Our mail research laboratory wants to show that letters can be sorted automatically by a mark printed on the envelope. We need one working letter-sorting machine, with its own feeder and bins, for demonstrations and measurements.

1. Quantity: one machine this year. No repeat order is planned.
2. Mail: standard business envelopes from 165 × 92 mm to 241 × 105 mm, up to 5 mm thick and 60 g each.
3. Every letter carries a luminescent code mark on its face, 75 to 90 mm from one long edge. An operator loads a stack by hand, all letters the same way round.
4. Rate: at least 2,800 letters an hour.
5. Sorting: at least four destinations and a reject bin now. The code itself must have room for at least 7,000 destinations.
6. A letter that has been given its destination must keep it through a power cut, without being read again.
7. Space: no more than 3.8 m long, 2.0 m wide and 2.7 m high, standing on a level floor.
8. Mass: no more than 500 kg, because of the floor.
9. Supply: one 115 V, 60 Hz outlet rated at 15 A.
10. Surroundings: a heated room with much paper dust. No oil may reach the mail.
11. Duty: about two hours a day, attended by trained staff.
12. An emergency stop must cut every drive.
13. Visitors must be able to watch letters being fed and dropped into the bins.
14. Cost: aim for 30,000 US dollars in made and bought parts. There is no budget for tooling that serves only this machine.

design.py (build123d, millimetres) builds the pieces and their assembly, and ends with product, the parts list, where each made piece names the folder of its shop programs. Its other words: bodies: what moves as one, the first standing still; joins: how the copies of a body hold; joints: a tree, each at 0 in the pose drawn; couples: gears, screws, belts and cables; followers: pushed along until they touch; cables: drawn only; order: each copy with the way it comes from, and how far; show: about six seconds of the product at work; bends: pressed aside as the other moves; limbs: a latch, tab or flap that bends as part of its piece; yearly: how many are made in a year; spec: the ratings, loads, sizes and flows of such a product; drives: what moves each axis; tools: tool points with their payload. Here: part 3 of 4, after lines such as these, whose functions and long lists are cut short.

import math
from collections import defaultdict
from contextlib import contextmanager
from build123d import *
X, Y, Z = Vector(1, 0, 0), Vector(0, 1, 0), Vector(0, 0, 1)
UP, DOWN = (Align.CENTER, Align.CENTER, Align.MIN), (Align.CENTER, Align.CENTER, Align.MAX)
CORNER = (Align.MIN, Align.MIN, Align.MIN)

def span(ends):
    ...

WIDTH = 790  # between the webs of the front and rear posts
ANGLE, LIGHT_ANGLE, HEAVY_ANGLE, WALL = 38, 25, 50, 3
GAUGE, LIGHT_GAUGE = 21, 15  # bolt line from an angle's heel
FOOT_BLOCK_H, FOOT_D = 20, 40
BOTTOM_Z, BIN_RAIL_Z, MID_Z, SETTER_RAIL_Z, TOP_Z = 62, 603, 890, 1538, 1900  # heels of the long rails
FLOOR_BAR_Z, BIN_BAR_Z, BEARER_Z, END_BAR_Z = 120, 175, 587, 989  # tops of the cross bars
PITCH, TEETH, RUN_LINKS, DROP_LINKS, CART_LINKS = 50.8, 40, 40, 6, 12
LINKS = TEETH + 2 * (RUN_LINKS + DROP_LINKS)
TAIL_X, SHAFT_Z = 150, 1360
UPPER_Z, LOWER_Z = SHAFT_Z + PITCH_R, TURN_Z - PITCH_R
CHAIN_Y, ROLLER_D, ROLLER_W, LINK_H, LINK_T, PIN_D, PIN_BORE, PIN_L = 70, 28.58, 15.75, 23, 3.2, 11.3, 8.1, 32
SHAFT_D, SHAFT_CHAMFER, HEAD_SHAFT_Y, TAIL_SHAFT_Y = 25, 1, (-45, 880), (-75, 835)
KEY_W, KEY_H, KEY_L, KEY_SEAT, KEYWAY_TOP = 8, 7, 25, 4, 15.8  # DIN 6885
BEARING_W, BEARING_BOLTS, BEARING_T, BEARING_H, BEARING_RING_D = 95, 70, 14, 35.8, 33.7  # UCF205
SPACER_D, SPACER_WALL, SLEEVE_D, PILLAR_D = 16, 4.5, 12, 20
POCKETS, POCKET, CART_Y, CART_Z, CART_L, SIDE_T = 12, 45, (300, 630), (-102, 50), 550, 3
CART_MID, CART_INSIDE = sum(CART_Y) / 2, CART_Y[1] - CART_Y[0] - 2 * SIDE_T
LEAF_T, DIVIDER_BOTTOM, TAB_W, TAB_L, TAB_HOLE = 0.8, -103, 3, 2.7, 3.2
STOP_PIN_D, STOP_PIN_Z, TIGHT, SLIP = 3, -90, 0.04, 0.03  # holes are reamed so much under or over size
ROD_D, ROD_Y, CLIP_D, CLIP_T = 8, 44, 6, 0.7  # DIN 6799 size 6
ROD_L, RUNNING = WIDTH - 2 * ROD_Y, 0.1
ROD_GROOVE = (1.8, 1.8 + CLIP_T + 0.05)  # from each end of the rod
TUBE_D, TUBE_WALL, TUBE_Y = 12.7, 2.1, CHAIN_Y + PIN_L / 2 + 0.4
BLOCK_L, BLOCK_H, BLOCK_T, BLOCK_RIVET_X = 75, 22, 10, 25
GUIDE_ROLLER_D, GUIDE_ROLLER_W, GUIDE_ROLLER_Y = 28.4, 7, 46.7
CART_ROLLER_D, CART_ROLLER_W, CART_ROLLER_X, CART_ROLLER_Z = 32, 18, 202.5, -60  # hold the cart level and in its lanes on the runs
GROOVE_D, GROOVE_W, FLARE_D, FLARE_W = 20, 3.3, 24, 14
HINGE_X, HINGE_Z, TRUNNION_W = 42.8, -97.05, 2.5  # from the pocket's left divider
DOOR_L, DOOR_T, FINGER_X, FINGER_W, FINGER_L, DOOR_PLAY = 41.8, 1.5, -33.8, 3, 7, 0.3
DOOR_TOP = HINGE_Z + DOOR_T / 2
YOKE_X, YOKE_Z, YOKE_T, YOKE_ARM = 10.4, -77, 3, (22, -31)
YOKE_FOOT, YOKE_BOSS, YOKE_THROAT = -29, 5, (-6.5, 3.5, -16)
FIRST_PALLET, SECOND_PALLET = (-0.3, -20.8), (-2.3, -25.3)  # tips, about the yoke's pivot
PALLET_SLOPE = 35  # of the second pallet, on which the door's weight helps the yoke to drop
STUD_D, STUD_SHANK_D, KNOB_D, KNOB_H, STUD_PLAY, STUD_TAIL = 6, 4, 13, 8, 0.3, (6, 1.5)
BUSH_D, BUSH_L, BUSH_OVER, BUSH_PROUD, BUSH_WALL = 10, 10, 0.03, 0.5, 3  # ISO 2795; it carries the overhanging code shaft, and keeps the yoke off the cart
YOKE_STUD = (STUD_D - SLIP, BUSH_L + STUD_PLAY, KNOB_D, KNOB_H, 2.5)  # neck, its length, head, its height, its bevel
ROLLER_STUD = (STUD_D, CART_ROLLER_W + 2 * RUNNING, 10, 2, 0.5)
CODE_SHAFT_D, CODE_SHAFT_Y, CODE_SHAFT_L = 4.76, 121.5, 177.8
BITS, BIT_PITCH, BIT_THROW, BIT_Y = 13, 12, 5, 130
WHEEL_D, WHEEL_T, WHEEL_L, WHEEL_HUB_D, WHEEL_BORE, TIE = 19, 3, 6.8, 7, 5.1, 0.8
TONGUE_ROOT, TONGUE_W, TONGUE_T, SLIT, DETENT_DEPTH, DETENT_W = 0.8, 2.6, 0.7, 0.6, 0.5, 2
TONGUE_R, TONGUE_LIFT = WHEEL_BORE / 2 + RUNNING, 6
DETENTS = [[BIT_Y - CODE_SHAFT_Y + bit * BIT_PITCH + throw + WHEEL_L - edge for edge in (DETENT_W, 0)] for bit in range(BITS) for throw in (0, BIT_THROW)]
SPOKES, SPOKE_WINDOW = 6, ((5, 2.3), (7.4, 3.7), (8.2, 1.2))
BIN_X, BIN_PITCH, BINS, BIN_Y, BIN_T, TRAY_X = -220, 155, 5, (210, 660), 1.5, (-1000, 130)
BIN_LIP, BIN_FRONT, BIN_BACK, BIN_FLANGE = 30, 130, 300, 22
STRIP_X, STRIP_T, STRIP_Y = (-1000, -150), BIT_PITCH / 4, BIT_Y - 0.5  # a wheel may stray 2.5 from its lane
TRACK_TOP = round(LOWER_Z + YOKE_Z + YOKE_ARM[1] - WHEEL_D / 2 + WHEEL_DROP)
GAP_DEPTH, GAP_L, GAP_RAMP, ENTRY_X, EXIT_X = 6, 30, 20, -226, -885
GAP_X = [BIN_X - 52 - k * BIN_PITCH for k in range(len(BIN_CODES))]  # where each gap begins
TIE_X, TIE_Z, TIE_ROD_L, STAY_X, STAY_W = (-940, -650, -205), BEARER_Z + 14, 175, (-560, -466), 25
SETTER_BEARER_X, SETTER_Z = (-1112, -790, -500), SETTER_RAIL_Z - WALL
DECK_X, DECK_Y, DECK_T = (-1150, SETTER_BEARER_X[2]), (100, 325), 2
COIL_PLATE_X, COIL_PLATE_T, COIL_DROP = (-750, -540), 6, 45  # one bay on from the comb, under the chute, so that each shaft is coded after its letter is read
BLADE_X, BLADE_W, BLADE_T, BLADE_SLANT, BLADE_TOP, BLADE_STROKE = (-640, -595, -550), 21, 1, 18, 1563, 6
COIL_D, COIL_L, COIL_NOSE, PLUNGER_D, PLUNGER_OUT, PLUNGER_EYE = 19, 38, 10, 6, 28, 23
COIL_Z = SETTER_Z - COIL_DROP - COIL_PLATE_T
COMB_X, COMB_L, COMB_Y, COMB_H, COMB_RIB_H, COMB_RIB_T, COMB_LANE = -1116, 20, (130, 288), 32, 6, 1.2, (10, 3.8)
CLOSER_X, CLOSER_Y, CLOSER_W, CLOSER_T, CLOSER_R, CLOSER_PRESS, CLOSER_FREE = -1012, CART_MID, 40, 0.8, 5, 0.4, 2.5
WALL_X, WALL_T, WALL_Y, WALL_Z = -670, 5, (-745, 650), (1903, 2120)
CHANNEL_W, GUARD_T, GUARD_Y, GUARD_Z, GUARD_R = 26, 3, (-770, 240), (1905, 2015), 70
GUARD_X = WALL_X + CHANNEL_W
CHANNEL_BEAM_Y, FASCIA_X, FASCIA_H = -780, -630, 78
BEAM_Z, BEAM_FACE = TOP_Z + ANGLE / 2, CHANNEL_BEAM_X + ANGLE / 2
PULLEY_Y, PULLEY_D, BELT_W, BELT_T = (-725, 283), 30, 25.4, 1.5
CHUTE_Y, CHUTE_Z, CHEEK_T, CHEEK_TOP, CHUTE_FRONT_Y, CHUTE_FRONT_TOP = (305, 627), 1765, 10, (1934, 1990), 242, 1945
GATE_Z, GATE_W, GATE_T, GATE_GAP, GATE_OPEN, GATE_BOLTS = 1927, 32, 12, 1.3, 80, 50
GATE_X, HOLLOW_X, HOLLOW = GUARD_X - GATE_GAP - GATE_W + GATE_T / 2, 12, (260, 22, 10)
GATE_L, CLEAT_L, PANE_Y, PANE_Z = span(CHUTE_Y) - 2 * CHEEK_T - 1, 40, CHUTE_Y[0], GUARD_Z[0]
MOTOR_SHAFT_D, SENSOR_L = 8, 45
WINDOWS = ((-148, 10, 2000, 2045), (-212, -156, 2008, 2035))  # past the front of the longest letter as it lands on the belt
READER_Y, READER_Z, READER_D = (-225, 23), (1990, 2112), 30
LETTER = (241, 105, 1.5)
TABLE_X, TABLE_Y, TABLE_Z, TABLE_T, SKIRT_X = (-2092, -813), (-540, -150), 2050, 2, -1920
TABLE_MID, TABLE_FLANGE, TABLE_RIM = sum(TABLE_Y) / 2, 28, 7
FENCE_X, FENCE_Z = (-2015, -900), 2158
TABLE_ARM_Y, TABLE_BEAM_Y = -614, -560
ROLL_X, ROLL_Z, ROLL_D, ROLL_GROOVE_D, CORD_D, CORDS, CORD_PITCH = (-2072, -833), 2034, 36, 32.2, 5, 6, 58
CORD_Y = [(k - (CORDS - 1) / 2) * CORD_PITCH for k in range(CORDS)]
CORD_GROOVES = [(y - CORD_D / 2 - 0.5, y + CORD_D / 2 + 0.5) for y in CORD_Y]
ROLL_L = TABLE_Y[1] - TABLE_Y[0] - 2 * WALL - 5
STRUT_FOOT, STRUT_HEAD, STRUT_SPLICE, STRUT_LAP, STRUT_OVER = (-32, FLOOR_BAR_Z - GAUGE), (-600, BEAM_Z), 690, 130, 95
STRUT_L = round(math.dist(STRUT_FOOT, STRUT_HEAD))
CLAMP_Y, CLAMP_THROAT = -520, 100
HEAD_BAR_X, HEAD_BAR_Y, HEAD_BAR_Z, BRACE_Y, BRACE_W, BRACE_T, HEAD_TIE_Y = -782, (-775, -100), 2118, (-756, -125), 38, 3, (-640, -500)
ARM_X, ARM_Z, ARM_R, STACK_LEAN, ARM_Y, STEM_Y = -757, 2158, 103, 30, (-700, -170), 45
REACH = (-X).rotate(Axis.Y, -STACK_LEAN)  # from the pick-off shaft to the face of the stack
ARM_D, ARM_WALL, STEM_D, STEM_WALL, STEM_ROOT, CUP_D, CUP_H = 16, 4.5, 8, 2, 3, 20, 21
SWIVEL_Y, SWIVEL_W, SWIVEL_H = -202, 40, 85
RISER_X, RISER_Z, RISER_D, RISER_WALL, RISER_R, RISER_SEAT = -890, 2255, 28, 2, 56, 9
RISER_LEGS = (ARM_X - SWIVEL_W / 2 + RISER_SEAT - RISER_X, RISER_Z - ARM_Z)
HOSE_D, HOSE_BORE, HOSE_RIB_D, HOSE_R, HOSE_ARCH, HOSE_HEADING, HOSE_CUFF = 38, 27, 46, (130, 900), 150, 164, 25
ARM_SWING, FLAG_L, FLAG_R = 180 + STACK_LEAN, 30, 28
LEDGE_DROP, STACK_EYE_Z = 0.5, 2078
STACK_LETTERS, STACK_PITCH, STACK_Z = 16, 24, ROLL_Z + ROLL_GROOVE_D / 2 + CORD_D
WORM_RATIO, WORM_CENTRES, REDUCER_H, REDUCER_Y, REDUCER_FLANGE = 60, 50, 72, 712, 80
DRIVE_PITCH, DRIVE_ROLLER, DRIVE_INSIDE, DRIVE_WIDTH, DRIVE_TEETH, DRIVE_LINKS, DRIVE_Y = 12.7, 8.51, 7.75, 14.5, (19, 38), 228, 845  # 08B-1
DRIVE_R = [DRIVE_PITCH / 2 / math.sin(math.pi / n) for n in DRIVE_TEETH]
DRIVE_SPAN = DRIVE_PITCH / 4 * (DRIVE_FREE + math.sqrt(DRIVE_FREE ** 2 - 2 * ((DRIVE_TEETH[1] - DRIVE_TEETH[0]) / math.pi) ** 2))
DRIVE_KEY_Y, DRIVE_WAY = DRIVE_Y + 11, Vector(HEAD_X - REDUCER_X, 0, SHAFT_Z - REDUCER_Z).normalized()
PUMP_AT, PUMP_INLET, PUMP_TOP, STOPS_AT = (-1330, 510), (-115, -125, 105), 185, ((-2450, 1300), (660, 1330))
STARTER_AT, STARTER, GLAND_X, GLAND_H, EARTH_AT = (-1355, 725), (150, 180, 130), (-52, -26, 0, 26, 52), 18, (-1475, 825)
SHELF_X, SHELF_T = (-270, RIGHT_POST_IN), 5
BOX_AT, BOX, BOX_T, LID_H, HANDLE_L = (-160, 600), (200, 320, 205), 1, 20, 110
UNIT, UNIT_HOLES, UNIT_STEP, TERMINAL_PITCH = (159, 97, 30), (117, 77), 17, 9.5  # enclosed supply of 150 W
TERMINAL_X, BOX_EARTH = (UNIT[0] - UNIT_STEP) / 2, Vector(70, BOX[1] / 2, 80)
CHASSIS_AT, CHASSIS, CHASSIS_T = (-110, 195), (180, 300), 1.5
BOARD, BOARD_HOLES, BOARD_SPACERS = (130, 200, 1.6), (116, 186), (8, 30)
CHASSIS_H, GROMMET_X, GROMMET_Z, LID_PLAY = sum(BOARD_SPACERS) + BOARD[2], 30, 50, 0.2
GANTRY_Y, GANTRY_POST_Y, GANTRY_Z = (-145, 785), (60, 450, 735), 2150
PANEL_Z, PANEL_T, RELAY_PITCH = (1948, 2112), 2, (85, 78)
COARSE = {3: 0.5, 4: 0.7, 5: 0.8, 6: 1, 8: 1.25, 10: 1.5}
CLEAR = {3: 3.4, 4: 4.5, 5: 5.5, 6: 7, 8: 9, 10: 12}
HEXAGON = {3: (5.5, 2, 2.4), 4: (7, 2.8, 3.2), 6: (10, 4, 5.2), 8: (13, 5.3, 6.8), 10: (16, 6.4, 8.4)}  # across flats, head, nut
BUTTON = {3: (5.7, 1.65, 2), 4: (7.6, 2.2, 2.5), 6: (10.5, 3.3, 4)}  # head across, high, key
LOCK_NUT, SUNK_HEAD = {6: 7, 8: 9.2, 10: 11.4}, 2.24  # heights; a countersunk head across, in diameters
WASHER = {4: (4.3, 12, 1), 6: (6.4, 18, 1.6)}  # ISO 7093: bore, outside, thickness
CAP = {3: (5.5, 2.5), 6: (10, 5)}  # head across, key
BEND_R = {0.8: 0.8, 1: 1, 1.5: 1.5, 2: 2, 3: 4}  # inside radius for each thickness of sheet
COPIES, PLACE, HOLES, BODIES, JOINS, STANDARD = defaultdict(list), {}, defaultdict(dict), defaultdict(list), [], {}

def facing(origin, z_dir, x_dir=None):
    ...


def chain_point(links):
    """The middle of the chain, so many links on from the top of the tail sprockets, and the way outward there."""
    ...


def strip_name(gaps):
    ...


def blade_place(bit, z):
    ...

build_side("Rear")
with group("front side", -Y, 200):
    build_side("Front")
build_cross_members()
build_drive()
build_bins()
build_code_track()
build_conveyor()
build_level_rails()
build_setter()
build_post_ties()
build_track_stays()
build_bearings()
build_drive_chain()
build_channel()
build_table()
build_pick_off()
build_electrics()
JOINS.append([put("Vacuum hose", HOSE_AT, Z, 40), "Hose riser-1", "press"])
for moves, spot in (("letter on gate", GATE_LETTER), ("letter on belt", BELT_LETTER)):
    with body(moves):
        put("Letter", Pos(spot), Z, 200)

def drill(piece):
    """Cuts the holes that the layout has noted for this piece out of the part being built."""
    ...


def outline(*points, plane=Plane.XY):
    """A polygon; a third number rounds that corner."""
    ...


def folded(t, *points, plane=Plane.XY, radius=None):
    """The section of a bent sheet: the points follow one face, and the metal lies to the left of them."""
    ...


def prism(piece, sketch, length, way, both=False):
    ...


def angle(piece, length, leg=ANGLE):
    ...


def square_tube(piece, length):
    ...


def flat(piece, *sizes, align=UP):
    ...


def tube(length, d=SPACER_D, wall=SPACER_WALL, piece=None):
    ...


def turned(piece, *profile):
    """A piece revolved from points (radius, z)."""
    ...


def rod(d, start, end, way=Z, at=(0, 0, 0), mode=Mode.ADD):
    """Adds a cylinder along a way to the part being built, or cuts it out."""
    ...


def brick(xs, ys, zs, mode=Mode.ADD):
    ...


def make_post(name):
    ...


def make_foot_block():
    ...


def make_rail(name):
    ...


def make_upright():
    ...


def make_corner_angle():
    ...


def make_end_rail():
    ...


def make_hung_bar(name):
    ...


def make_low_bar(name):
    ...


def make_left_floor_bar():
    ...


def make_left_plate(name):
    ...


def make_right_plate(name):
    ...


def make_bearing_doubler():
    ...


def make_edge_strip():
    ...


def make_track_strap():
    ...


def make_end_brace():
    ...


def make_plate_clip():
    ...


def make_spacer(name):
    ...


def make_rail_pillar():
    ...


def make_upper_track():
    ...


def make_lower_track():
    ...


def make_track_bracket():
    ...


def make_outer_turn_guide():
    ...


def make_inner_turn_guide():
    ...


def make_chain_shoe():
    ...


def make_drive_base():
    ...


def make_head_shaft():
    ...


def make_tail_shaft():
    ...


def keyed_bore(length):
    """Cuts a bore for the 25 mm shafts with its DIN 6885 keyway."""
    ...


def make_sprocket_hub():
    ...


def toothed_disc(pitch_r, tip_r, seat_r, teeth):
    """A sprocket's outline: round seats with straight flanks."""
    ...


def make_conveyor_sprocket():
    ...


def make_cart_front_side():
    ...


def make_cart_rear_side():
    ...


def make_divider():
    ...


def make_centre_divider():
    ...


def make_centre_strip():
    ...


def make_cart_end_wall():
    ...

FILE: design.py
def make_door():
    """About its two trunnions, which turn in the cart's sides; the yoke holds its finger."""
    half = CART_INSIDE / 2 - DOOR_PLAY
    with BuildPart() as part:
        with BuildSketch():
            with Locations((TRUNNION_W / 2, 0)):
                Rectangle(DOOR_L + TRUNNION_W / 2, 2 * half, align=(Align.MAX, Align.CENTER))
            Rectangle(TRUNNION_W, span(CART_Y))
            with Locations((FINGER_X, -half)):
                Rectangle(FINGER_W, FINGER_L, align=(Align.MIN, Align.MAX))
        extrude(amount=DOOR_T / 2, both=True)
    return part.part


def make_yoke():
    """About its stud. Hanging free it holds the door on the first pallet; lifted, it passes it to the second; dropped again, it lets go."""
    (x1, z1), (x2, z2), back = FIRST_PALLET, SECOND_PALLET, LEAF_T / 2 - YOKE_X
    left, right, top = YOKE_THROAT
    rise, crown = (x2 - left) * math.tan(math.radians(PALLET_SLOPE)), BUSH_D / 2 + BUSH_WALL
    throat = outline((x2, YOKE_FOOT - 10), (x2, z2), (left, z2 + rise), (left, top), (right, top), (right, z1), (x1, z1), (x1, z1 - 0.7), (right + 12, z1 - 14))
    arm = outline((back, YOKE_FOOT), (0, YOKE_FOOT), (YOKE_ARM[0] - 2, YOKE_ARM[1] - 7, YOKE_BOSS), (YOKE_ARM[0] + 10, YOKE_ARM[1] - 4, YOKE_BOSS),
                  (BUSH_D / 2, crown, YOKE_BOSS), (back, crown, YOKE_BOSS))
    with BuildPart() as part:
        with BuildSketch(Plane.XZ):
            add(arm)
            add(throat, mode=Mode.SUBTRACT)
        extrude(amount=YOKE_T / 2, both=True)
        drill("Yoke")
    return part.part


def stud_profile(neck_d, neck, head_d, head_h, bevel, staked=True):
    """A shouldered stud through a cart's side; its tail is staked over inside."""
    tail_r, tail_h, shank_r = STUD_TAIL[0] / 2, STUD_TAIL[1], STUD_SHANK_D / 2
    end = -SIDE_T - (tail_h if staked else tail_h * (tail_r / shank_r) ** 2)
    tail = [(tail_r, end), (tail_r, -SIDE_T), (shank_r, -SIDE_T)] if staked else [(shank_r, end)]
    top = neck + head_h
    return [(0, end), *tail, (shank_r, 0), (neck_d / 2, 0), (neck_d / 2, neck), (head_d / 2, neck), (head_d / 2, top - bevel), (head_d / 2 - bevel, top), (0, top)]


def make_yoke_stud(staked=True):
    return turned(None, *stud_profile(*YOKE_STUD, staked))


def make_roller_stud(staked=True):
    return turned(None, *stud_profile(*ROLLER_STUD, staked))


def make_cart_roller():
    """Its flared groove finds the guide bar, and then holds the cart sideways to 0.25."""
    flank = (CART_ROLLER_W - GROOVE_W) / 2
    side = [((STUD_D + RUNNING) / 2, 0), (CART_ROLLER_D / 2, 0), (CART_ROLLER_D / 2, (CART_ROLLER_W - FLARE_W) / 2), (FLARE_D / 2, flank), (GROOVE_D / 2, flank)]
    return turned(None, *side, *((r, CART_ROLLER_W - z) for r, z in side[::-1]))


def make_guide_roller():
    return tube(GUIDE_ROLLER_W, GUIDE_ROLLER_D, (GUIDE_ROLLER_D - ROD_D - RUNNING) / 2)


def make_pivot_block():
    return flat("Pivot block", BLOCK_H, BLOCK_T, BLOCK_L, align=Align.CENTER)


def make_cart_tube():
    return tube(WIDTH - 2 * TUBE_Y, TUBE_D, TUBE_WALL)


def grooved(d, length, groove_d, grooves, piece=None, start=0):
    steps = [point for a, b in grooves for point in ((d / 2, a), (groove_d / 2, a), (groove_d / 2, b), (d / 2, b))]
    return turned(piece, (0, start), (d / 2, start), *steps, (d / 2, start + length), (0, start + length))


def make_cart_rod():
    return grooved(ROD_D, ROD_L, CLIP_D, [ROD_GROOVE, (ROD_L - ROD_GROOVE[1], ROD_L - ROD_GROOVE[0])])


def make_code_shaft():
    """It has two grooves for each wheel; worn wheels are pushed off its free end"""
    return grooved(CODE_SHAFT_D, CODE_SHAFT_L, CODE_SHAFT_D - 2 * DETENT_DEPTH, DETENTS)


def make_code_wheel():
    """It runs on six flats, whose corners take up paper dust. A springy tongue clicks into a groove and holds it with 0.8 N"""
    back, seat = TONGUE_R + TONGUE_T, CODE_SHAFT_D / 2 + 0.02
    barb = (TONGUE_R, WHEEL_L - 1.3 * DETENT_W), (seat - DETENT_DEPTH, WHEEL_L - DETENT_W / 2), (seat, WHEEL_L)
    tongue = outline((back, WHEEL_L), (back, TONGUE_ROOT), (TONGUE_R, TONGUE_ROOT), *barb, plane=Plane.XZ)
    window = outline(*((x, -y) for x, y in SPOKE_WINDOW), *SPOKE_WINDOW[::-1])
    with BuildPart() as part:
        with BuildSketch():
            Circle(WHEEL_D / 2)
            with PolarLocations(0, SPOKES):
                add(window, mode=Mode.SUBTRACT)
        extrude(amount=WHEEL_T)
        for across, mode in ((WHEEL_HUB_D, Mode.ADD), (WHEEL_BORE, Mode.SUBTRACT)):
            with BuildSketch():
                RegularPolygon(across / 2, 6, major_radius=False, rotation=30)
            extrude(amount=WHEEL_L, mode=mode)
        brick((0, back + SLIT), (-TONGUE_W / 2 - SLIT, TONGUE_W / 2 + SLIT), (TONGUE_ROOT, WHEEL_L), Mode.SUBTRACT)
        extrude(tongue, TONGUE_W / 2, both=True)
    return part.part


def make_code_wheel_row():
    wheel = make_code_wheel()
    with BuildPart() as part:
        with Locations(*((0, 0, bit * BIT_PITCH) for bit in range(BITS))):
            add(wheel)
        brick((-TIE / 2, TIE / 2), (-WHEEL_HUB_D + 1, -WHEEL_HUB_D + 1 + TIE), (WHEEL_T, (BITS - 1) * BIT_PITCH))
    return part.part


# ======== Code track, bins and setter ========

def make_code_strip(gaps):
    """A wheel rides up the entry ramp, falls off the sharp edge of each gap, and is lifted out again by its ramp; the carts pass one way only."""
    top = [(STRIP_X[1], -GAP_DEPTH), (ENTRY_X, -GAP_DEPTH), (ENTRY_X - GAP_RAMP, 0)]
    for x in (GAP_X[k - 1] for k in gaps):
        top += [(x, 0), (x, -GAP_DEPTH), (x - GAP_L, -GAP_DEPTH), (x - GAP_L - GAP_RAMP, 0)]
    top += [(EXIT_X, 0), (EXIT_X, -GAP_DEPTH), (STRIP_X[0], -GAP_DEPTH), *((x, BEARER_Z - TRACK_TOP) for x in STRIP_X)]
    return prism(strip_name(gaps), outline(*((x - ENTRY_X, z) for x, z in top), plane=Plane.XZ), STRIP_T, Y, both=True)


def make_lane_spacer():
    """It is faced to suit the strips' sheet: a strip and a spacer together are half a bit's pitch thick, within 0.02"""
    return flat("Lane spacer", TRACK_TOP - GAP_DEPTH - BEARER_Z, STRIP_T, span(STRIP_X))


def make_strip_rail(name):
    return angle(name, span(STRIP_X), LIGHT_ANGLE)


def make_track_stay():
    return flat("Track stay", STAY_W, WALL, STRIP_Y - WALL - 1)


def make_bin_tray():
    section = folded(BIN_T, (0, BIN_LIP), (0, 0), (span(BIN_Y), 0), (span(BIN_Y), BIN_LIP), plane=Plane.YZ)
    return prism("Bin tray", section, span(TRAY_X), X)


def make_bin_wall():
    front, back = 4, span(BIN_Y) - 4
    section = folded(BIN_T, (0, BIN_BACK), (0, 0), (BIN_FLANGE, 0), plane=Plane.XZ.offset(-front))
    slope = outline((front, BIN_FRONT), (back / 2, BIN_BACK), (front, BIN_BACK), plane=Plane.YZ)
    with BuildPart() as part:
        extrude(section, back - front, dir=Y)
        extrude(slope, BIN_T, dir=X, mode=Mode.SUBTRACT)
        drill("Bin wall")
    return part.part


def make_setter_deck():
    with BuildPart() as part:
        Box(span(DECK_X), span(DECK_Y), DECK_T, align=CORNER)
        with Locations(*(Pos(-DECK_X[0], -DECK_Y[0]) * blade_place(bit, 0) for bit in range(BITS))):
            Box(BLADE_W + 0.5, BLADE_T + 0.5, DECK_T, align=UP, mode=Mode.SUBTRACT)
        drill("Setter deck")
    return part.part


def make_solenoid_plate():
    return flat("Solenoid plate", span(COIL_PLATE_X), span(DECK_Y), COIL_PLATE_T, align=CORNER)


def make_setter_blade():
    top, neck = BLADE_TOP - COIL_Z - PLUNGER_EYE, PLUNGER_D / 2
    side = [(neck, -4), (neck, 7), (BLADE_W / 2, 15), (BLADE_W / 2, top, 0.5)]
    sketch = outline(*side, *((-x, *rest) for x, *rest in side[::-1]), plane=Plane.XZ)
    with BuildPart() as part:
        extrude(sketch, BLADE_T / 2, both=True)
        rod(2.2, -BLADE_T, BLADE_T, Y, mode=Mode.SUBTRACT)
    return part.part


def comb_rib(bit):
    """The middle of a rib at the comb's entry and at its exit."""
    return [(x, BIT_Y + bit * BIT_PITCH + y - COMB_Y[0]) for x, y in zip((-COMB_L / 2, COMB_L / 2), COMB_LANE)]


def make_reset_comb():
    """Its slanted ribs push every wheel back to 0."""
    (x0, y0), (x1, y1) = comb_rib(0)
    rib = outline((x0, y0 - COMB_RIB_T / 2), (x1, y1 - COMB_RIB_T / 2), (x1, y1 + COMB_RIB_T / 2), (x0, y0 + COMB_RIB_T / 2))
    with BuildPart() as part:
        brick((x0, x1), (0, span(COMB_Y)), (0, COMB_H - COMB_RIB_H))
        with BuildSketch(Plane.XY.offset(COMB_H - COMB_RIB_H)):
            with Locations(*((0, bit * BIT_PITCH) for bit in range(BITS))):
                add(rib)
        extrude(amount=COMB_RIB_H, dir=Z)
        drill("Reset comb")
    return part.part


def make_door_closer():
    """A leaf spring that wipes each door shut with 5 N as it passes; free, it stands CLOSER_FREE degrees higher."""
    crest = (CLOSER_X - SETTER_BEARER_X[0] - GAUGE, UPPER_Z + DOOR_TOP - DOOR_T + CLOSER_PRESS - SETTER_Z - CLOSER_T / 2)
    section = folded(CLOSER_T, (-12, 0), (12, 0), crest, (crest[0] + 12, crest[1] - 3), plane=Plane.XZ, radius=CLOSER_R)
    return prism("Door closer", section, CLOSER_W, Y, both=True)


# ======== Letter channel ========

def make_channel_beam():
    return square_tube("Channel beam", WIDTH - CHANNEL_BEAM_Y)


def make_channel_fascia():
    reach = FASCIA_X - BEAM_FACE + ANGLE
    return prism("Channel fascia", folded(WALL, (reach, -FASCIA_H), (reach, 0), (0, 0), plane=Plane.XZ), -CHANNEL_BEAM_Y - 2, Y)


def make_chute_baffle():
    section = folded(BIN_T, (WALL_X - BEAM_FACE + ANGLE, CHUTE_Z - TOP_Z), (ANGLE + 3, 0), (0, 0), plane=Plane.XZ)
    return prism("Chute baffle", section, GATE_L, Y, both=True)


def make_pivot_cheek():
    return flat("Pivot cheek", GUARD_X - BEAM_FACE, CHEEK_T, CHEEK_TOP[0] - CHUTE_Z)


def make_stop_cheek():
    return flat("Stop cheek", GUARD_X - BEAM_FACE, CHEEK_T, CHEEK_TOP[1] - CHUTE_Z)


def make_gate():
    """Hollowed underneath, so that the solenoid's spring holds it shut under the heaviest letter."""
    with BuildPart() as part:
        with Locations(((GATE_W - GATE_T) / 2, 0)):
            Box(GATE_W, GATE_T, GATE_L)
        with BuildSketch(Plane((HOLLOW_X, GATE_T / 2, 0), Z, Y)):
            SlotOverall(*HOLLOW[:2])
        extrude(amount=-HOLLOW[2], mode=Mode.SUBTRACT)
        drill("Gate")
    return part.part


def make_channel_wall():
    (y0, y1), (z0, z1), stop, over = WALL_Y, WALL_Z, CHUTE_Y[1] - CHEEK_T, CHEEK_TOP[0] + 3
    corners = ((y0, z0), (CHUTE_Y[0], z0), (CHUTE_Y[0], over), (stop, over), (stop, CHEEK_TOP[1]), (y1, CHEEK_TOP[1]), (y1, z1, WALL_T), (y0, z1, WALL_T))
    with BuildPart() as part:
        with BuildSketch(Plane.YZ):
            add(outline(*((y - y0, z - z0, *r) for y, z, *r in corners)))
            for window in WINDOWS:
                with Locations((window[0] - y0, window[2] - z0)):
                    RectangleRounded(span(window), span(window[2:]), WALL, align=Align.MIN, mode=Mode.SUBTRACT)
        extrude(amount=WALL_T, dir=-X)
        drill("Channel wall")
    return part.part


def make_channel_guard():
    length, height = span(GUARD_Y), span(GUARD_Z)
    return prism("Channel guard", outline((0, 0, 3), (length, 0, 3), (length, height, 10), (0, height, GUARD_R), plane=Plane.YZ), GUARD_T, X)


def make_chute_front():
    width, step, low, high = CHUTE_Y[1] - CHUTE_FRONT_Y, PANE_Y - CHUTE_FRONT_Y, GUARD_Z[0] - CHUTE_Z, CHUTE_FRONT_TOP - CHUTE_Z
    return prism("Chute front", outline((0, 0, 3), (width, 0, 3), (width, low, 3), (step, low, 3), (step, high, 3), (0, high, 3), plane=Plane.YZ), GUARD_T, X)


def make_gate_pane():
    length, height = CHUTE_Y[1] - PANE_Y, GUARD_Z[1] - PANE_Z
    return prism("Gate pane", outline((0, 0, 4), (length, 0, 4), (length, height, 4), (0, height, 4), plane=Plane.YZ), GUARD_T, X)


def make_idler_pulley():
    return tube(BELT_W, PULLEY_D, (PULLEY_D - SPACER_D - 2 * RUNNING) / 2)


def make_drive_pulley():
    return tube(BELT_W, PULLEY_D, (PULLEY_D - MOTOR_SHAFT_D) / 2, "Drive pulley")


def make_wall_cleat():
    return angle("Wall cleat", CLEAT_L, LIGHT_ANGLE)


# ======== Feed table and pick-off ========

def make_table_arm():
    return square_tube("Table arm", ANGLE - TABLE_ARM_Y)


def make_table_beam():
    return square_tube("Table beam", WIDTH - TABLE_BEAM_Y)


def make_lower_strut():
    return angle("Lower strut", LIGHT_GAUGE + STRUT_SPLICE + STRUT_LAP)


def make_upper_strut():
    return angle("Upper strut", STRUT_L + STRUT_OVER - STRUT_SPLICE, HEAVY_ANGLE)


def make_table_top():
    half = span(TABLE_Y) / 2 - WALL
    section = folded(TABLE_T, (half, -TABLE_FLANGE), (half, 0), (-half, 0), (-half, -TABLE_FLANGE), plane=Plane.YZ)
    return prism("Table top", section, span(ROLL_X) - ROLL_D - 50, X, both=True)


def table_side(piece, inward, *top):
    """A side of the feed table with its foot flange; top lists the corners of its upper edge from right to left."""
    base, rim = TOP_Z + ANGLE, TABLE_Z + TABLE_RIM
    bend = ((0, FENCE_Z - base), (0, 0), (inward * ANGLE, 0))
    section = folded(WALL, *bend[::inward], plane=Plane.YZ)
    corners = ((TABLE_X[0], ROLL_Z - ROLL_D / 2), (SKIRT_X, base + LIGHT_ANGLE), (SKIRT_X, base), (TABLE_X[1], base), (TABLE_X[1], rim), *top, (TABLE_X[0], TABLE_Z))
    shape = outline(*((x - TABLE_X[0], z - base, *r) for x, z, *r in corners), plane=Plane.XZ)
    with BuildPart() as part:
        extrude(section, span(TABLE_X), dir=X)
        extrude(shape, ANGLE, both=True, mode=Mode.INTERSECT)
        drill(piece)
    return part.part


def make_table_fence():
    rim = TABLE_Z + TABLE_RIM
    return table_side("Table fence", -1, (FENCE_X[1], rim, 3), (FENCE_X[1], FENCE_Z, 3), (FENCE_X[0], FENCE_Z, 3), (FENCE_X[0], TABLE_Z, 3))


def make_table_skirt():
    return table_side("Table skirt", 1, (FENCE_X[1], TABLE_Z + TABLE_RIM), (FENCE_X[1] - TABLE_RIM, TABLE_Z))


def make_table_roller():
    return grooved(ROLL_D, ROLL_L, ROLL_GROOVE_D, CORD_GROOVES, "Table roller", -ROLL_L / 2)


def make_head_brace():
    lean, rise = HEAD_BAR_X - BEAM_FACE + ANGLE, HEAD_BAR_Z - GAUGE - BEAM_Z
    section = folded(BRACE_T, (0, -ANGLE / 2), (0, 30), (lean, rise - 35), (lean, rise + ANGLE / 2), plane=Plane.XZ)
    return prism("Head brace", section, BRACE_W, Y, both=True)


def make_head_bar():
    return angle("Head bar", span(HEAD_BAR_Y), HEAVY_ANGLE)


def make_swivel_block():
    with BuildPart() as part:
        Box(SWIVEL_W, SWIVEL_W, SWIVEL_H, align=UP)
        rod(RISER_D + RUNNING, SWIVEL_W / 2 - RISER_SEAT, SWIVEL_W / 2, -X, (0, 0, ARM_Z - HEAD_BAR_Z), Mode.SUBTRACT)
        drill("Swivel block")
    return part.part


def make_hose_riser():
    with BuildPart() as part:
        with BuildLine(Plane.XZ):
            FilletPolyline((0, 0), (-RISER_LEGS[0], 0), (-RISER_LEGS[0], RISER_LEGS[1]), radius=RISER_R)
        with BuildSketch(Plane.YZ):
            Circle(RISER_D / 2)
            Circle(RISER_D / 2 - RISER_WALL, mode=Mode.SUBTRACT)
        sweep()
    return part.part


def make_pick_off_shaft():
    return tube(span(ARM_Y), ARM_D, ARM_WALL, "Pick-off shaft")


def make_suction_stem():
    return tube(ARM_R - CUP_H - STEM_ROOT, STEM_D, STEM_WALL, "Suction stem")

def make_motor_bracket():
    section = folded(WALL, (-28, 0), (WALL, 0), (WALL, ARM_Z - HEAD_BAR_Z + FLAG_R + 10), plane=Plane.YZ.offset(-43))
    return prism("Motor bracket", section, 64, X)


def make_stack_stop():
    """The fingers of its ledge reach back between the cords and take the letters off them."""
    ledge, roller = STACK_Z - LEDGE_DROP - TABLE_T - HEAD_BAR_Z + GAUGE, ROLL_X[1] - HEAD_BAR_X
    section = folded(TABLE_T, (roller - 5, ledge), (0, ledge), (0, 12), plane=Plane.XZ)
    with BuildPart() as part:
        extrude(section, 2 * CORD_PITCH, both=True)
        with BuildSketch(Plane.XY.offset(ledge)), Locations(*((roller, y) for y in CORD_Y[1:-1])):
            SlotOverall(ROLL_D, 2 * CORD_D)
        extrude(amount=TABLE_T, mode=Mode.SUBTRACT)
        drill("Stack stop")
    return part.part


def make_stack_rest():
    """It rides on the cords, and the stack leans on it"""
    top = Y.cross(REACH) * (LETTER[1] - 15)
    return prism(None, folded(TABLE_T, (-LETTER[1], 0), (0, 0), (top.X, top.Z), plane=Plane.XZ), 4 * CORD_PITCH, Y, both=True)


# ======== Electrics ========

def make_rack_post():
    return angle("Rack post", GANTRY_Z - TOP_Z - 4, LIGHT_ANGLE)


def make_rack_bar():
    return angle("Rack bar", span(GANTRY_Y), LIGHT_ANGLE)


def make_relay_panel():
    return flat("Relay panel", PANEL_T, span(GANTRY_POST_Y[1:]) + LIGHT_ANGLE, span(PANEL_Z), align=(Align.MIN, Align.CENTER, Align.CENTER))


def make_shelf():
    return flat("Shelf", span(SHELF_X), WIDTH, SHELF_T, align=CORNER)


def make_driver_board():
    return flat("Driver board", *BOARD)


def make_board_cover():
    half, low = CHASSIS[0] / 2 - CHASSIS_T, 1 - CHASSIS_H
    return prism("Board cover", folded(CHASSIS_T, (-half, low), (-half, 0), (half, 0), (half, low), plane=Plane.XZ), CHASSIS[1], Y, both=True)


def make_box_body():
    half = BOX[1] / 2
    return prism("Box body", folded(BOX_T, (-half, BOX[2]), (-half, 0), (half, 0), (half, BOX[2]), plane=Plane.YZ), BOX[0], X, both=True)


def make_box_side():
    half, low = BOX[1] / 2 - BOX_T, BOX_T + BEND_R[BOX_T]
    return prism("Box side", folded(BOX_T, (-half, 12), (-half, 0), (half, 0), (half, 12), plane=Plane.XY.offset(low)), BOX[2] - low, Z)


def make_box_lid():
    half = BOX[0] / 2 + LID_PLAY
    return prism("Box lid", folded(BOX_T, (-half, -LID_H), (-half, 0), (half, 0), (half, -LID_H), plane=Plane.XZ), BOX[1], Y, both=True)


# ======== Bought units, by their outsides, simplified ========

def make_conveyor_chain():
    """A matched pair of strands: inner links with rollers, outer links with hollow pins, whose heads lie in the plates"""
    links, inner = [], ROLLER_W + 2 * LINK_T
    for gap, d, width, bore in ((ROLLER_W, ROLLER_D, inner, PIN_D + 0.1), (inner + 0.4, PIN_D, PIN_L, PIN_BORE)):
        with BuildPart() as link:
            with BuildSketch(Plane.XY.offset(gap / 2), Plane.XY.offset(-width / 2)):
                SlotCenterToCenter(PITCH, LINK_H)
            extrude(amount=(width - gap) / 2)
            with GridLocations(PITCH, 0, 2, 1):
                Cylinder(d / 2, gap)
                Cylinder(bore / 2, PIN_L, mode=Mode.SUBTRACT)
        links.append(link.part.solid())
    strands = [[chain_point(k)[0] + Vector(-TAIL_X, y, -SHAFT_Z) for k in range(LINKS + 1)] for y in (CHAIN_Y, WIDTH - CHAIN_Y)]
    return Part(Compound([links[k % 2].moved(facing((p + q) / 2, Y, q - p)) for pins in strands for k, (p, q) in enumerate(zip(pins, pins[1:]))]).wrapped)


def make_drive_chain():
    lean = math.degrees(math.asin(span(DRIVE_R) / DRIVE_SPAN))
    run = DRIVE_SPAN * math.cos(math.radians(lean)) / DRIVE_PITCH
    pins = []
    for k in range(DRIVE_LINKS):
        for centre, r, teeth, start, wrap in zip((0, DRIVE_SPAN), DRIVE_R, DRIVE_TEETH, (lean, 180 - lean), (180 - 2 * lean, 180 + 2 * lean)):
            if 0 <= k < teeth * wrap / 360 + run:
                outward = Y.rotate(Axis.Z, start + min(k * 360 / teeth, wrap))
                pins.append(X * centre + outward * r + Z.cross(outward) * DRIVE_PITCH * max(k - teeth * wrap / 360, 0))
            k -= teeth * wrap / 360 + run
    with BuildSketch() as band:
        for out, mode in ((5.9, Mode.ADD), (-5.9, Mode.SUBTRACT)):
            (a, b), (c, d) = ([X * centre + Y.rotate(Axis.Z, angle) * (r + out) for angle in (lean, 180 - lean)] for centre, r in zip((0, DRIVE_SPAN), DRIVE_R))
            with BuildLine():
                ThreePointArc(a, -X * (DRIVE_R[0] + out), b)
                Line(b, d)
                ThreePointArc(d, X * (DRIVE_SPAN + DRIVE_R[1] + out), c)
                Line(c, a)
            make_face(mode=mode)
    with BuildPart() as part:
        for s in (-1, 1):
            extrude(band.sketch.moved(Pos(0, 0, s * DRIVE_INSIDE / 2)), (DRIVE_WIDTH - DRIVE_INSIDE) / 2, dir=Z * s)
        with Locations(*pins):
            Cylinder(DRIVE_ROLLER / 2, DRIVE_INSIDE)
    return part.part


def make_drive_sprocket(name, k):
    teeth = toothed_disc(DRIVE_R[k], DRIVE_R[k] + 2.6, DRIVE_ROLLER / 2 + 0.05, DRIVE_TEETH[k])
    with BuildPart() as part:
        extrude(teeth, 3.6, both=True)
        rod(60, 3.6, 24.4)
        keyed_bore(30)
        drill(name)
    return part.part


def make_key():
    with BuildPart() as part:
        with BuildSketch():
            SlotOverall(KEY_L, KEY_W)
        extrude(amount=KEY_H)
    return part.part


def make_bearing_housing():
    with BuildPart() as part:
        with BuildSketch():
            RectangleRounded(BEARING_W, BEARING_W, (BEARING_W - BEARING_BOLTS) / 2)
            with GridLocations(BEARING_BOLTS, BEARING_BOLTS, 2, 2):
                Circle(CLEAR[10] / 2, mode=Mode.SUBTRACT)
        extrude(amount=BEARING_T)
        with Locations((0, 0, BEARING_T)):
            Cone(33.5, 31, 13, align=UP)
        rod(6, 0, 41, X, (0, 0, 21))  # grease nipple
        rod(BEARING_RING_D + 0.1, 0, BEARING_H, mode=Mode.SUBTRACT)
        rod(44.1, 12.95, 19.05, mode=Mode.SUBTRACT)  # raceway
    return part.part


def make_bearing_inner_ring():
    r = BEARING_RING_D / 2
    return turned("Bearing inner ring", (SHAFT_D / 2, 1.7), (r, 1.7), (r, 13), (22, 13), (22, 19), (r, 19), (r, BEARING_H), (SHAFT_D / 2, BEARING_H))


def make_levelling_foot():
    with BuildPart() as part:
        Cylinder(FOOT_D / 2, 6, align=UP)
        chamfer(part.edges().sort_by(Axis.Z)[-1], 2)
        with BuildSketch():
            RegularPolygon(8.5, 6, major_radius=False)
        extrude(amount=14)
        rod(10, 14, 74)
    return part.part


def make_worm_reducer():
    worm = (0, 0, WORM_CENTRES)
    with BuildPart() as part:
        brick((-80, 80), (-46, 46), (-REDUCER_H, 10 - REDUCER_H))
        brick((-45, 45), (-22, 22), (10 - REDUCER_H, 0))
        rod(116, -22, 22, Y)
        rod(68, -46, 46, Y)
        rod(56, -62, REDUCER_FLANGE, X, worm)
        rod(105, REDUCER_FLANGE - 8, REDUCER_FLANGE, X, worm)
        rod(70.1, REDUCER_FLANGE - 3, REDUCER_FLANGE, X, worm, Mode.SUBTRACT)
        rod(26.1, -50.1, REDUCER_FLANGE, X, worm, Mode.SUBTRACT)
        rod(SHAFT_D + 0.1, -46, 46, Y, mode=Mode.SUBTRACT)
        rod(76, -12.05, 12.05, Y, mode=Mode.SUBTRACT)
        drill("Worm reducer")
    return part.part


def make_reducer_output_shaft():
    with BuildPart() as part:
        rod(SHAFT_D, -46, HEAD_SHAFT_Y[1] - REDUCER_Y)
        rod(73, -12, 12)  # worm wheel
        with BuildSketch(Plane.YZ.offset(SHAFT_D / 2)):
            with Locations((0, DRIVE_KEY_Y - REDUCER_Y)):
                SlotOverall(KEY_L, KEY_W, rotation=90)
        extrude(amount=-KEY_SEAT, mode=Mode.SUBTRACT)
    return part.part


def make_reducer_worm():
    with BuildPart() as part:
        rod(26, 3, REDUCER_FLANGE + 50)
        rod(14, 0, 32, mode=Mode.SUBTRACT)
        brick((-2.5, 2.5), (0, 9.3), (0, 32), Mode.SUBTRACT)
    return part.part


def make_conveyor_motor():
    """IEC 71 B14, with its brake under the fan cowl."""
    with BuildPart() as part:
        rod(70, 0, 2.5)
        rod(105, -37, 0)
        with BuildSketch(Plane.XY.offset(-37)):
            Circle(61)
            with PolarLocations(62, 24):
                Rectangle(14, 3)
        extrude(amount=-120)
        rod(138, -260, -157)
        brick((-47, 47), (55, 112), (-142, -48))  # terminal box
        rod(14.1, -230, 3, mode=Mode.SUBTRACT)
        rod(66, -150.05, -49.95, mode=Mode.SUBTRACT)
        drill("Conveyor motor")
    return part.part


def make_conveyor_motor_rotor():
    with BuildPart() as part:
        rod(14, -225, 30)
        rod(65, -150, -50)
        brick((-2.5, 2.5), (0, 9), (5, 25))
    return part.part


def make_vacuum_pump():
    """A side channel blower: it draws the wide hose down in a twentieth of a second, and the two cups then hold 5 N."""
    x, y, z = PUMP_INLET
    with BuildPart() as part:
        brick((-80, 80), (-72, 72), (0, 4))
        brick((-50, 50), (-30, 30), (4, z))
        rod(105, x, 90, X, (0, 0, z))
        rod(190, x - 30, x + 30, X, (0, 0, z))
        rod(RISER_D, 0, -y, -Y, (x, 0, z))
        brick((10, 70), (-25, 25), (z, PUMP_TOP))  # terminal box
        drill("Vacuum pump")
    return part.part


def make_gear_motor(name):
    with BuildPart() as part:
        brick((-40, 18), (-20, 20), (-33, 0))
        fillet(part.edges().filter_by(Axis.Z), 3)
        rod(13, 0, 1)
        rod(31.5, 40, 92, -X, (0, 0, -16.5))
        for y in (-10, 10):  # solder tags
            brick((-100, -92), (y - 0.25, y + 0.25), (-18, -15))
        rod(MOTOR_SHAFT_D + 0.1, -30, 1, mode=Mode.SUBTRACT)
        rod(25, -20.05, -11.95, mode=Mode.SUBTRACT)
        drill(name)
    return part.part


def make_gear_motor_shaft():
    with BuildPart() as part:
        rod(MOTOR_SHAFT_D, -29, 15)
        rod(24, -20, -12)  # worm wheel
        brick((3, 4), (-4, 4), (3, 15), Mode.SUBTRACT)
    return part.part


def make_setter_solenoid():
    with BuildPart() as part:
        rod(COIL_D, -COIL_L, 0)
        rod(COIL_NOSE, 0, COIL_PLATE_T)
        rod(PLUNGER_D + 0.1, -20, COIL_PLATE_T, mode=Mode.SUBTRACT)
        rod(8.1, -32, -16 + BLADE_STROKE, mode=Mode.SUBTRACT)
    return part.part


def make_setter_plunger():
    with BuildPart() as part:
        rod(8, -32, -16)
        rod(PLUNGER_D, -16, PLUNGER_OUT)
        brick((-PLUNGER_D, PLUNGER_D), (-0.6 * BLADE_T, 0.6 * BLADE_T), (PLUNGER_EYE - 5, PLUNGER_OUT), Mode.SUBTRACT)
        rod(2, -PLUNGER_D, PLUNGER_D, Y, (0, 0, PLUNGER_EYE), Mode.SUBTRACT)
    return part.part


def make_gate_solenoid():
    with BuildPart() as part:
        with BuildSketch():
            SlotCenterToCenter(GATE_BOLTS, 12)
        extrude(amount=-2)
        rod(40, -25, 0)
        rod(5.1, -22, 0, mode=Mode.SUBTRACT)
        rod(21, -16.05, -7.95, mode=Mode.SUBTRACT)
        drill("Gate solenoid")
    return part.part


def make_gate_solenoid_shaft():
    with BuildPart() as part:
        rod(5, -21, 21)
        rod(20, -16, -8)
        brick((-3, -2), (-3, 3), (11, 21), Mode.SUBTRACT)
    return part.part


def make_sensor():
    return turned(None, (0, 0), (4, 0), (4, -SENSOR_L), (3, -SENSOR_L), (3, -SENSOR_L - 5), (0, -SENSOR_L - 5))


def flanged_case(name, flange, case, *buttons):
    """A case on a mounting flange; each button is (x, y, diameter, height)."""
    with BuildPart() as part:
        Box(*flange, align=UP)
        with BuildSketch():
            RectangleRounded(*case[:2], 3)
        extrude(amount=case[2])
        for x, y, d, height in buttons:
            rod(d, 0, height, Z, (x, y, case[2]))
        drill(name)
    return part.part


def make_motor_starter():
    case = flanged_case("Motor starter", (STARTER[0] + 34, STARTER[1] + 40, WALL), STARTER, (0, -25, 22, 6), (0, 25, 22, 6))
    with BuildPart() as part:
        add(case)
        for x, way in (*((x, -Y) for x in GLAND_X), *((x, Y) for x in GLAND_X)):  # cable glands
            rod(20, STARTER[1] / 2, STARTER[1] / 2 + GLAND_H, way, (x, 0, 60))
    return part.part


def make_emergency_stop_button():
    return flanged_case("Emergency stop button", (100, 68, WALL), (68, 68, 55), (0, 0, 40, 25))


def make_relay():
    return flanged_case("Relay", (68, 34, WALL), (44, 34, 50))


def make_setter_socket():
    with BuildPart() as part:
        Box(16, 114, 4, align=DOWN)
        Box(14, 90, 18, align=DOWN)
        drill("Setter socket")
    return part.part


def make_enclosed_unit(name):
    with BuildPart() as part:
        Box(*UNIT[:2], UNIT_STEP, align=UP)
        with Locations((-UNIT_STEP / 2, 0)):
            Box(UNIT[0] - UNIT_STEP, *UNIT[1:], align=UP)
        with Locations((TERMINAL_X, 0, UNIT_STEP)), GridLocations(0, TERMINAL_PITCH, 1, 7):  # screw terminals
            Cylinder(3.3, 2.5, align=UP)
        drill(name)
    return part.part


def make_reading_head():
    with BuildPart() as part:
        brick((-READER_D, 0), (0, span(READER_Y)), (0, span(READER_Z)))
        for y0, y1, z0, z1 in WINDOWS:
            brick((-4, 0), (y0 - READER_Y[0], y1 - READER_Y[0]), (z0 - READER_Z[0], z1 - READER_Z[0]), Mode.SUBTRACT)
        drill("Reading head")
    return part.part


def make_box_handle():
    with BuildPart() as part:
        with BuildLine(Plane.YZ):
            FilletPolyline((-HANDLE_L / 2, 0), (-HANDLE_L / 2, 30), (HANDLE_L / 2, 30), (HANDLE_L / 2, 0), radius=14)
        with BuildSketch(), Locations((0, -HANDLE_L / 2)):
            Circle(5)
        sweep()
        drill("Box handle")
    return part.part


def make_grommet():
    return turned(None, (5, 2), (8, 2), (8, 0), (7, 0), (7, -BOX_T), (8, -BOX_T), (7, -BOX_T - 2), (5, -BOX_T - 2))


def make_cable_gland():
    return turned(None, (4, -7), (8, -7), (8, 0), (10.5, 0), (10.5, 5.5), (8, 5.5), (8, 8), (10.5, 8), (10.5, 18), (7.5, 23), (4, 23))


def make_gland_nut():
    with BuildPart() as part:
        with BuildSketch():
            RegularPolygon(11, 6, major_radius=False)
            Circle(8, mode=Mode.SUBTRACT)
        extrude(amount=5)
    return part.part


def make_yoke_bush():
    return tube(BUSH_L, BUSH_D + BUSH_OVER, (BUSH_D + BUSH_OVER - STUD_D) / 2)


def make_roller_bush():
    return turned(None, (4.02, -6), (6, -6), (6, 0), (8, 0), (8, 2), (4.02, 2))


def make_suction_cup():
    folds = [(3.8, -7.5), (9.2, -11.3), (9.2, -12.1), (6.2, -16), (CUP_D / 2, -CUP_H)]
    return turned(None, (1.1, 4.5), (2.5, 4.5), (2.5, 0), (4.2, 0), *folds, *((r - 1.5, z) for r, z in folds[::-1]), (1.1, folds[0][1]))


def make_channel_belt():
    with BuildPart() as part:
        with BuildSketch(Plane.YZ):
            SlotCenterToCenter(span(PULLEY_Y), PULLEY_D + 2 * BELT_T)
            SlotCenterToCenter(span(PULLEY_Y), PULLEY_D, mode=Mode.SUBTRACT)
        extrude(amount=BELT_W / 2, both=True)
    return part.part


def make_table_cord():
    half, r = span(ROLL_X) / 2, (ROLL_GROOVE_D + CORD_D) / 2
    with BuildPart() as part:
        for s in (-1, 1):
            rod(CORD_D, -half, half, X, (0, 0, s * r))
            with BuildSketch(Plane.YZ.offset(s * half)), Locations((0, s * r)):
                Circle(CORD_D / 2)
            revolve(axis=Axis((s * half, 0, 0), Y), revolution_arc=180)
    return part.part


def make_vacuum_hose():
    """The ribbed length that arches over the table."""
    with BuildPart() as part:
        with BuildLine(Plane.XZ) as path:
            Line((0, -HOSE_CUFF), (0, 0))
            arch = JernArc((0, 0), (0, 1), HOSE_R[0], -HOSE_ARCH)
            JernArc(arch @ 1, arch % 1, HOSE_R[1], HOSE_ARCH - 180)
        with BuildSketch(Plane.XY.offset(-HOSE_CUFF)):
            Circle(HOSE_D / 2)
            Circle(HOSE_BORE / 2, mode=Mode.SUBTRACT)
        sweep()
        with BuildSketch(*(Plane(path.wire() @ (k / 30), z_dir=path.wire() % (k / 30)) for k in range(2, 29))):
            Circle(HOSE_RIB_D / 2)
            Circle(HOSE_D / 2 - 2, mode=Mode.SUBTRACT)
        extrude(amount=6, both=True)
    return part.part


def make_clamp_frame():
    gap, back = TOP_Z - TABLE_Z - 25, -CLAMP_THROAT
    shape = outline((10, 0), (10, 34, 10), (back - 24, 34, 55), (back - 24, gap - 26, 55), (14, gap - 26), (14, gap), (back, gap, 25), (back, 12, 35), (-10, 12), (-10, 0), plane=Plane.YZ)
    with BuildPart() as part:
        extrude(shape, 9, both=True)
        rod(12, gap - 26, gap, mode=Mode.SUBTRACT)
    return part.part


def make_clamp_screw():
    with BuildPart() as part:
        rod(24, -6, 0)
        rod(12, -85, -6)
        rod(6, -12, 70, X, (0, 0, -77))
    return part.part


def make_letter():
    return flat(None, LETTER[2], *LETTER[:2])


def make_sorted_letters():
    return flat(None, LETTER[1], LETTER[0], 30, align=(Align.MAX, Align.CENTER, Align.MIN))


def make_letter_stack():
    up = Y.cross(REACH) * LETTER[1]
    thick = REACH * STACK_PITCH * -REACH.X
    top = [p - X * k * STACK_PITCH for k in range(STACK_LETTERS) for p in (up, up + thick)]
    return prism(None, outline((0, 0), *((p.X, p.Z) for p in top), (-STACK_LETTERS * STACK_PITCH, 0), plane=Plane.XZ), LETTER[0], Y, both=True)


# ======== Standard parts, without the domes of their heads, simplified ========

def make_screw(d, length):
    across, high, key = BUTTON[d]
    with BuildPart() as part:
        add(turned(None, (0, high), (0, -length), (d / 2, -length), (d / 2, 0), (across / 2, 0), (across / 3, high)))
        with BuildSketch(Plane.XY.offset(high)):
            RegularPolygon(key / 2, 6, major_radius=False)
        extrude(amount=-0.6 * high, mode=Mode.SUBTRACT)
    return part.part


def make_cap_screw(d, length):
    with BuildPart() as part:
        rod(CAP[d][0], 0, d)
        rod(d, -length, 0)
        with BuildSketch(Plane.XY.offset(d)):
            RegularPolygon(CAP[d][1] / 2, 6, major_radius=False)
        extrude(amount=-0.55 * d, mode=Mode.SUBTRACT)
    return part.part


def make_countersunk_screw(d, length):
    head = SUNK_HEAD * d / 2
    with BuildPart() as part:
        add(turned(None, (0, 0), (head, 0), (d / 2, d / 2 - head), (d / 2, -length), (0, -length)))
        with BuildSketch():
            RegularPolygon(BUTTON[d][2] / 2, 6, major_radius=False)
        extrude(amount=-0.4 * d, mode=Mode.SUBTRACT)
    return part.part


def make_bolt(d, length):
    with BuildPart() as part:
        with BuildSketch():
            RegularPolygon(HEXAGON[d][0] / 2, 6, major_radius=False)
        extrude(amount=HEXAGON[d][1])
        rod(d, -length, 0)
    return part.part


def make_nut(d, height=None):
    with BuildPart() as part:
        with BuildSketch():
            RegularPolygon(HEXAGON[d][0] / 2, 6, major_radius=False)
            Circle(d / 2, mode=Mode.SUBTRACT)
        extrude(amount=height or HEXAGON[d][2])
    return part.part


def make_lock_nut(d):
    across, _, high = HEXAGON[d]
    with BuildPart() as part:
        add(make_nut(d))
        add(turned(None, (d / 2, high), (0.47 * across, high), (0.4 * across, LOCK_NUT[d]), (d / 2, LOCK_NUT[d])))
    return part.part


def make_set_screw(d, length):
    with BuildPart() as part:
        Cylinder(d / 2, length, align=DOWN)
        chamfer(part.edges().sort_by(Axis.Z)[0], 0.6 * COARSE[d])
        with BuildSketch():
            RegularPolygon(d / 4, 6, major_radius=False)
        extrude(amount=-0.4 * d, mode=Mode.SUBTRACT)
    return part.part


def make_rivet(grip):
    head = [(1.5, 0), (2.6, 0), (1.2, 1.8), (0, 1.8)]
    return turned(None, *head, *((r, -grip - z) for r, z in head[::-1]))


def make_dowel(d, length):
    with BuildPart() as part:
        Cylinder(d / 2, length, align=UP)
        chamfer(part.edges().filter_by(GeomType.CIRCLE), d / 10)
    return part.part


def make_yoke_stop_pin():
    with BuildPart() as part:
        add(tube(SIDE_T + YOKE_T, STOP_PIN_D, 0.6))
        brick((0, STOP_PIN_D), (-0.2, 0.2), (0, SIDE_T + YOKE_T), Mode.SUBTRACT)
    return part.part


def make_washer(d):
    bore, outside, thickness = WASHER[d]
    return tube(thickness, outside, (outside - bore) / 2)


def make_tie_rod():
    with BuildPart() as part:
        Cylinder(3, TIE_ROD_L, align=DOWN)
    return part.part


def make_e_clip():
    with BuildPart() as part:
        with BuildSketch():
            Circle(CLIP_D)
            Circle(CLIP_D / 2, mode=Mode.SUBTRACT)
            Rectangle(CLIP_D, 5.2, align=(Align.MIN, Align.CENTER), mode=Mode.SUBTRACT)
        extrude(amount=CLIP_T)
    return part.part


def make_lid_screw():
    return turned(None, (0, -6.5), (0.3, -6.5), (1.45, -4.2), (1.45, 0), (2.75, 0), (2.75, 1.4), (1.8, 2.4), (0, 2.4))


def copies(name, part):
    return [place * part for place in COPIES[name]]


if __name__ == "__main__":
    assembly = Compound(children=[
        *copies("Left post", make_post("Left post")),  # Left post
        *copies("Foot block", make_foot_block()),  # Foot block
        *copies("Levelling foot", make_levelling_foot()),  # Levelling foot
        *copies("Right post", make_post("Right post")),  # Right post
        *copies("Rear bottom rail", make_rail("Rear bottom rail")),  # Rear bottom rail
        *copies("Rear bin rail", make_rail("Rear bin rail")),  # Rear bin rail
        *copies("Rear middle rail", make_rail("Rear middle rail")),  # Rear middle rail
        *copies("Rear setter rail", make_rail("Rear setter rail")),  # Rear setter rail
        *copies("Rear plate rail", make_rail("Rear plate rail")),  # Rear plate rail
        *copies("Rear top rail", make_rail("Rear top rail")),  # Rear top rail
        *copies("Upright", make_upright()),  # Upright
        *copies("Rear left plate", make_left_plate("Rear left plate")),  # Rear left plate
        *copies("Rear right plate", make_right_plate("Rear right plate")),  # Rear right plate
        *copies("Edge strip", make_edge_strip()),  # Edge strip
        *copies("Corner angle", make_corner_angle()),  # Corner angle
        *copies("Bearing doubler", make_bearing_doubler()),  # Bearing doubler
        *copies("Track strap", make_track_strap()),  # Track strap
        *copies("Track spacer", make_spacer("Track spacer")),  # Track spacer
        *copies("Upper track", make_upper_track()),  # Upper track
        *copies("Lower track", make_lower_track()),  # Lower track
        *copies("Track bracket", make_track_bracket()),  # Track bracket
        *copies("Guide spacer", make_spacer("Guide spacer")),  # Guide spacer
        *copies("Outer turn guide", make_outer_turn_guide()),  # Outer turn guide
        *copies("Inner turn guide", make_inner_turn_guide()),  # Inner turn guide
        *copies("Shoe spacer", make_spacer("Shoe spacer")),  # Shoe spacer
        *copies("Chain shoe", make_chain_shoe()),  # Chain shoe
        *copies("Rail pillar", make_rail_pillar()),  # Rail pillar
        *copies("End rail", make_end_rail()),  # End rail
        *copies("End brace", make_end_brace()),  # End brace
        *copies("Proximity switch", make_sensor()),  # Proximity switch
        *copies("Sensor nut", make_nut(8, 4)),  # Sensor nut
        *copies("Front bottom rail", make_rail("Front bottom rail")),  # Front bottom rail
        *copies("Front bin rail", make_rail("Front bin rail")),  # Front bin rail
        *copies("Front middle rail", make_rail("Front middle rail")),  # Front middle rail
        *copies("Front setter rail", make_rail("Front setter rail")),  # Front setter rail
        *copies("Front plate rail", make_rail("Front plate rail")),  # Front plate rail
        *copies("Front top rail", make_rail("Front top rail")),  # Front top rail
        *copies("Front left plate", make_left_plate("Front left plate")),  # Front left plate
        *copies("Front right plate", make_right_plate("Front right plate")),  # Front right plate
        *copies("Plate clip", make_plate_clip()),  # Plate clip
        *copies("End bar", make_hung_bar("End bar")),  # End bar
        *copies("Right floor bar", make_low_bar("Right floor bar")),  # Right floor bar
        *copies("Left floor bar", make_left_floor_bar()),  # Left floor bar
        *copies("Drive bar", make_low_bar("Drive bar")),  # Drive bar
        *copies("Drive base", make_drive_base()),  # Drive base
        *copies("Worm reducer", make_worm_reducer()),  # Worm reducer
        *copies("Reducer output shaft", make_reducer_output_shaft()),  # Reducer output shaft
        *copies("Reducer worm", make_reducer_worm()),  # Reducer worm
        *copies("Conveyor motor", make_conveyor_motor()),  # Conveyor motor
        *copies("Conveyor motor rotor", make_conveyor_motor_rotor()),  # Conveyor motor rotor
        *copies("Vacuum pump", make_vacuum_pump()),  # Vacuum pump
        *copies("Bin bar", make_low_bar("Bin bar")),  # Bin bar
        *copies("Bin tray", make_bin_tray()),  # Bin tray
        *copies("Bin wall", make_bin_wall()),  # Bin wall
        *copies("Sorted letters", make_sorted_letters()),  # Sorted letters
        *copies("Front strip rail", make_strip_rail("Front strip rail")),  # Front strip rail
        *copies("Code strip 13", make_code_strip((1, 3))),  # Code strip 13
        *copies("Lane spacer", make_lane_spacer()),  # Lane spacer
        *copies("Code strip 24", make_code_strip((2, 4))),  # Code strip 24
        *copies("Code strip 12", make_code_strip((1, 2))),  # Code strip 12
        *copies("Code strip 34", make_code_strip((3, 4))),  # Code strip 34
        *copies("Code strip 234", make_code_strip((2, 3, 4))),  # Code strip 234
        *copies("Code strip 1", make_code_strip((1,))),  # Code strip 1
        *copies("Code strip 1234", make_code_strip((1, 2, 3, 4))),  # Code strip 1234
        *copies("Code strip plain", make_code_strip(())),  # Code strip plain
        *copies("Rear strip rail", make_strip_rail("Rear strip rail")),  # Rear strip rail
        *copies("Left track bearer", make_low_bar("Left track bearer")),  # Left track bearer
        *copies("Right track bearer", make_low_bar("Right track bearer")),  # Right track bearer
        *copies("Conveyor chain", make_conveyor_chain()),  # Conveyor chain
        *copies("Head shaft", make_head_shaft()),  # Head shaft
        *copies("Key", make_key()),  # Key
        *copies("Sprocket hub", make_sprocket_hub()),  # Sprocket hub
        *copies("Conveyor sprocket", make_conveyor_sprocket()),  # Conveyor sprocket
        *copies("Tail shaft", make_tail_shaft()),  # Tail shaft
        *copies("Cart rear side", make_cart_rear_side()),  # Cart rear side
        *copies("Cart end wall", make_cart_end_wall()),  # Cart end wall
        *copies("Divider", make_divider()),  # Divider
        *copies("Centre divider", make_centre_divider()),  # Centre divider
        *copies("Centre strip", make_centre_strip()),  # Centre strip
        *copies("Door", make_door()),  # Door
        *copies("Cart front side", make_cart_front_side()),  # Cart front side
        *copies("Pivot block", make_pivot_block()),  # Pivot block
        *copies("Cart tube", make_cart_tube()),  # Cart tube
        *copies("Cart roller", make_cart_roller()),  # Cart roller
        *copies("Roller stud", make_roller_stud()),  # Roller stud
        *copies("Yoke stop pin", make_yoke_stop_pin()),  # Yoke stop pin
        *copies("Code shaft", make_code_shaft()),  # Code shaft
        *copies("Code wheel row", make_code_wheel_row()),  # Code wheel row
        *copies("Yoke", make_yoke()),  # Yoke
